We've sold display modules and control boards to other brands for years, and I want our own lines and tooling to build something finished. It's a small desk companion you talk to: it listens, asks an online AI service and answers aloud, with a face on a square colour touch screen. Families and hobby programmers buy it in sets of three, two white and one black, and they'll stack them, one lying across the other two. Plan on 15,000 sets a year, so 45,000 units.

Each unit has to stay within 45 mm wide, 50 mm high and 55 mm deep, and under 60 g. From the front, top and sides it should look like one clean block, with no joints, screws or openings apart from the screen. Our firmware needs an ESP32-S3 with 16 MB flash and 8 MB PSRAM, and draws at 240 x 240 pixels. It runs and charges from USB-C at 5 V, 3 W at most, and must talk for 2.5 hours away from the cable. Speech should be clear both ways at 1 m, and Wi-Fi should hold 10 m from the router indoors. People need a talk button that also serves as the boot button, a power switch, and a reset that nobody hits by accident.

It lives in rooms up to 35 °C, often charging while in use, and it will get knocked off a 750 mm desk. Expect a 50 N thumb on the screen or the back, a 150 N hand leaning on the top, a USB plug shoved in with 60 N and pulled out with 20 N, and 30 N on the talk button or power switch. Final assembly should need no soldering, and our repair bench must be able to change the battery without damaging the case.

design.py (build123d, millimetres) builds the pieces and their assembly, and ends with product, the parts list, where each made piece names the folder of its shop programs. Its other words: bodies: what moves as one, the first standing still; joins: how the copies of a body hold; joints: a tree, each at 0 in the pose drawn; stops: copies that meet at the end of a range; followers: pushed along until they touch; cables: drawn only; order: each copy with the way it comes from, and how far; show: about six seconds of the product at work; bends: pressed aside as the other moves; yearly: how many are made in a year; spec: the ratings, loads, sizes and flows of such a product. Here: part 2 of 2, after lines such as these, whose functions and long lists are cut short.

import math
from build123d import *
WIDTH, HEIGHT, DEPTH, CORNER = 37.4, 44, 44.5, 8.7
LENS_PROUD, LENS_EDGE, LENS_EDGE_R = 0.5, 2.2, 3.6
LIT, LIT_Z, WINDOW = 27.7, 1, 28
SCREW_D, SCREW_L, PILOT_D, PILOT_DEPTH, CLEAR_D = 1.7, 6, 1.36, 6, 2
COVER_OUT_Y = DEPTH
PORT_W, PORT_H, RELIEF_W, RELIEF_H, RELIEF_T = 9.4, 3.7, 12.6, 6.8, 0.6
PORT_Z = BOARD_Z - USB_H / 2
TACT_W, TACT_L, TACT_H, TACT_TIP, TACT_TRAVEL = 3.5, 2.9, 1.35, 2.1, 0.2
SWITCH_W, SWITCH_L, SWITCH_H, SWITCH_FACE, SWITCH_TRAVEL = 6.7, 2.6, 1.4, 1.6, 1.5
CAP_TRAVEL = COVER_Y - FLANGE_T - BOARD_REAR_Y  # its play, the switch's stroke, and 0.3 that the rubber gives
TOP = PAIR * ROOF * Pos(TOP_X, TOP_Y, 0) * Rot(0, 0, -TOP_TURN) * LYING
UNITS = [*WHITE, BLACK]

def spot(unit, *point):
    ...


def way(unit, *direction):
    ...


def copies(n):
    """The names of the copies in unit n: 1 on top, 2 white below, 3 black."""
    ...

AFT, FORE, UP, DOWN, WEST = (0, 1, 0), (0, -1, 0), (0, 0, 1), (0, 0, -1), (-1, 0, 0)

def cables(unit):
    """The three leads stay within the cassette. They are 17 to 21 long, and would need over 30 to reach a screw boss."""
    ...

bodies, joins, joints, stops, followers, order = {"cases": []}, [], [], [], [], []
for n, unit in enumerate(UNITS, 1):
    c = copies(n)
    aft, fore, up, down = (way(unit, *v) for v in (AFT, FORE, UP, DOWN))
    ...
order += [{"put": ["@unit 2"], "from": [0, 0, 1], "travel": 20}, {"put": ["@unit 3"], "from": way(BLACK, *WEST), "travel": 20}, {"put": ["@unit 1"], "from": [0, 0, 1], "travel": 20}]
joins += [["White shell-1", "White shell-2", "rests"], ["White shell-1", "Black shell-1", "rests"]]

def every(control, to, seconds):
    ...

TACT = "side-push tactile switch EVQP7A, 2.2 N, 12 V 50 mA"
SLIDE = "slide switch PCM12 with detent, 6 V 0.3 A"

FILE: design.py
product = {
    "name": "Cube AI voice chat companion, three units",
    "yearly": 15000,  # threes, so 45000 units
    "pieces": {
        **{f"{colour} {piece}": {"folder": piece.replace(" ", "_"), "material": "ABS", "finish": f"{colour.lower()} plastic"}
           for colour in ("White", "Black") for piece in ("shell", "rear cover", "slider")},
        **{f"{colour} button cap": {"folder": "button_cap", "material": "silicone", "finish": f"{colour.lower()} rubber"} for colour in ("White", "Black")},
        "Carrier": {"folder": "carrier", "material": "ABS", "finish": "dark grey plastic"},
        "Light guide": {"folder": "light_guide", "material": "PC", "finish": "clear"},
        "Microphone boot": {"folder": "microphone_boot", "material": "silicone", "finish": "black rubber"},
        "Lens tape": {"folder": "lens_tape", "material": "foam", "finish": "black rubber"},
        "Cell pad": {"folder": "cell_pad", "material": "foam", "finish": "white rubber"},
        "Speaker gasket": {"folder": "speaker_gasket", "material": "foam", "finish": "black rubber"},
        "Dust mesh": {"folder": "dust_mesh", "material": "fabric", "finish": "black fabric"},
        "Main board": {"folder": "main_board", "material": "FR4", "finish": "green plastic"},
        "Lens": {"bought": "2.5D cover glass 34 x 40.6 x 1.1, chemically strengthened, with black border", "material": "glass", "finish": "black glass", "grams": 3.5},  # clear over the screen
        "Touch sensor": {"bought": "capacitive touch film 1.54 inch with CST816 on its 69 mm flex, 3.3 V", "material": "PET", "finish": "clear", "grams": 0.5},
        "LCD": {"bought": "IPS LCD display 1.54 inch 240 x 240, ST7789, SPI, LED backlight, 69 mm flex, 3.3 V 0.2 W", "finish": "#14161c plastic", "grams": 4.2},
        "Cell": {"bought": "lithium polymer cell 802525, 3.7 V 450 mAh, with protection circuit and thermistor", "finish": "aluminium", "grams": 9.5},
        "Speaker": {"bought": "speaker 20 x 4.5, 8 ohm 1 W", "finish": "zinc steel", "grams": 2.4},
        "Microphone": {"bought": "electret microphone capsule 4 x 1.5 with dust cloth, 2 V 0.5 mA", "finish": "aluminium", "grams": 0.1},
        "Radio module": {"bought": "ESP32-S3-WROOM-1-N16R8 module, 3.3 V", "finish": "nickel", "grams": 2.3},
        "USB socket": {"bought": "USB-C socket, 16 contacts, 5 V 3 A", "finish": "nickel", "grams": 0.8},
        "LCD socket": {"bought": "FPC socket FH12, 12 ways, 0.5 mm", "finish": "#e6dcc3 plastic", "grams": 0.15},
        "Touch socket": {"bought": "FPC socket FH12, 6 ways, 0.5 mm", "finish": "#e6dcc3 plastic", "grams": 0.1},
        "Cell socket": {"bought": "JST SH socket, 3 ways, 1 A", "finish": "#e6dcc3 plastic", "grams": 0.08},
        "Cell plug": {"bought": "JST SH plug, 3 ways, 1 A", "finish": "white plastic", "grams": 0.05},
        "Audio socket": {"bought": "JST SH socket, 2 ways, 1 A", "finish": "#e6dcc3 plastic", "grams": 0.06},
        "Audio plug": {"bought": "JST SH plug, 2 ways, 1 A", "finish": "white plastic", "grams": 0.04},
        "Tact switch": {"bought": TACT, "finish": "nickel", "grams": 0.03},
        "Tact plunger": {"bought": TACT, "finish": "black plastic", "grams": 0.01},
        "Power switch": {"bought": SLIDE, "finish": "nickel", "grams": 0.08},
        "Switch lever": {"bought": SLIDE, "finish": "black plastic", "grams": 0.01},
        "Screw": {"bought": f"TAPPING {SCREW_D}x{SCREW_L}"},
    },
    "bodies": bodies,
    "joins": joins,
    "joints": joints,
    "stops": stops,
    "followers": followers,
    "bends": [[copies(n + 1)("button cap"), copies(n + 1)("Tact plunger")] for n in range(len(UNITS))],  # the rubber key gives round the plunger
    # Rails of one unit
    #   +5V    USB-C socket J1, through the 1.5 A resettable fuse F1; feeds only the charger U3, which takes 0.5 A at most and gives the cell 150 mA. Without USB it is at 0 V
    #   VBAT   cell, 3.7 V 450 mAh, by its three-wire lead to J4, 1 A: pin 1 minus (black), pin 2 thermistor (white), pin 3 plus (red)
    #   VSW    3.5 to 5 V, 1 A, from U3, which passes +5V on and adds current from VBAT when that falls short; the power slider turns it on through Q2
    #   +3V3   step-down converter U4 on VSW, 1 A; the radio module U1 takes up to 355 mA of it
    #   Heat   0.82 W when it runs at 160 mA and charges, which leaves the cell at 41 C in a room at 25 C; the thermistor stops the charge at 45 C
    # Loads and sensors
    #   LCD          +3V3, 60 mA; SPI from U1, backlight driven by Q3; 12-way flex to J2
    #   Touch        +3V3, 3 mA; I2C and interrupt to U1; 6-way flex to J3
    #   Speaker      VSW, 8 ohm 1 W; codec U2 and amplifier U6, whose gain of 2.4 gives 0.73 W and 0.43 A peak at full scale; two-wire lead to J5, 1 A
    #   Microphone   biased from +3V3, 0.5 mA; input of the codec U2; two-wire lead to J6: pin 1 signal (red), pin 2 can (black)
    #   Talk, reset  switches SW1 and SW2 on the board, to inputs of U1
    # There is no motor, brake, fan or stop button.
    "cables": [cable for unit in UNITS for cable in cables(unit)],
    "order": order,
    "show": [every("power", SWITCH_TRAVEL, 0.8), every("power", 0, 0.8), every("reset", TACT_TRAVEL, 0.4), every("reset", 0, 0.4), {"light": True, "seconds": 1},
             every("talk", CAP_TRAVEL, 0.5), every("talk", 0, 0.5), {"light": True, "seconds": 1.6}],
    "spec": {"grams": 144,  # three units of 48 g, an estimate
             "volts": 5, "watts": 3, "run_hours": 2.5,  # at about 160 mA
             # A thumb on the screen and on the grille, a plug pushed home hard and pulled out, and a hand leaning on the roof
             "loads": [{"on": "Lens-1", "newtons": 50, "way": way(TOP, *AFT), "at": spot(TOP, 0, -LENS_PROUD, LIT_Z)},
                       {"on": "White rear cover-1", "newtons": 50, "way": way(TOP, *FORE), "at": spot(TOP, 0, COVER_OUT_Y, 0)},
                       {"on": "USB socket-1", "newtons": 60, "way": way(TOP, *FORE), "at": spot(TOP, 0, COVER_OUT_Y - RELIEF_T, PORT_Z)},
                       {"on": "USB socket-1", "newtons": 20, "way": way(TOP, *AFT), "at": spot(TOP, 0, COVER_OUT_Y - RELIEF_T, PORT_Z)},
                       {"on": "White shell-1", "newtons": 150, "way": way(TOP, *DOWN), "at": spot(TOP, 0, DEPTH / 2, HEIGHT / 2)},
                       {"joint": "talk 1", "newtons": 30}, {"joint": "power 1", "newtons": 30}]},
}
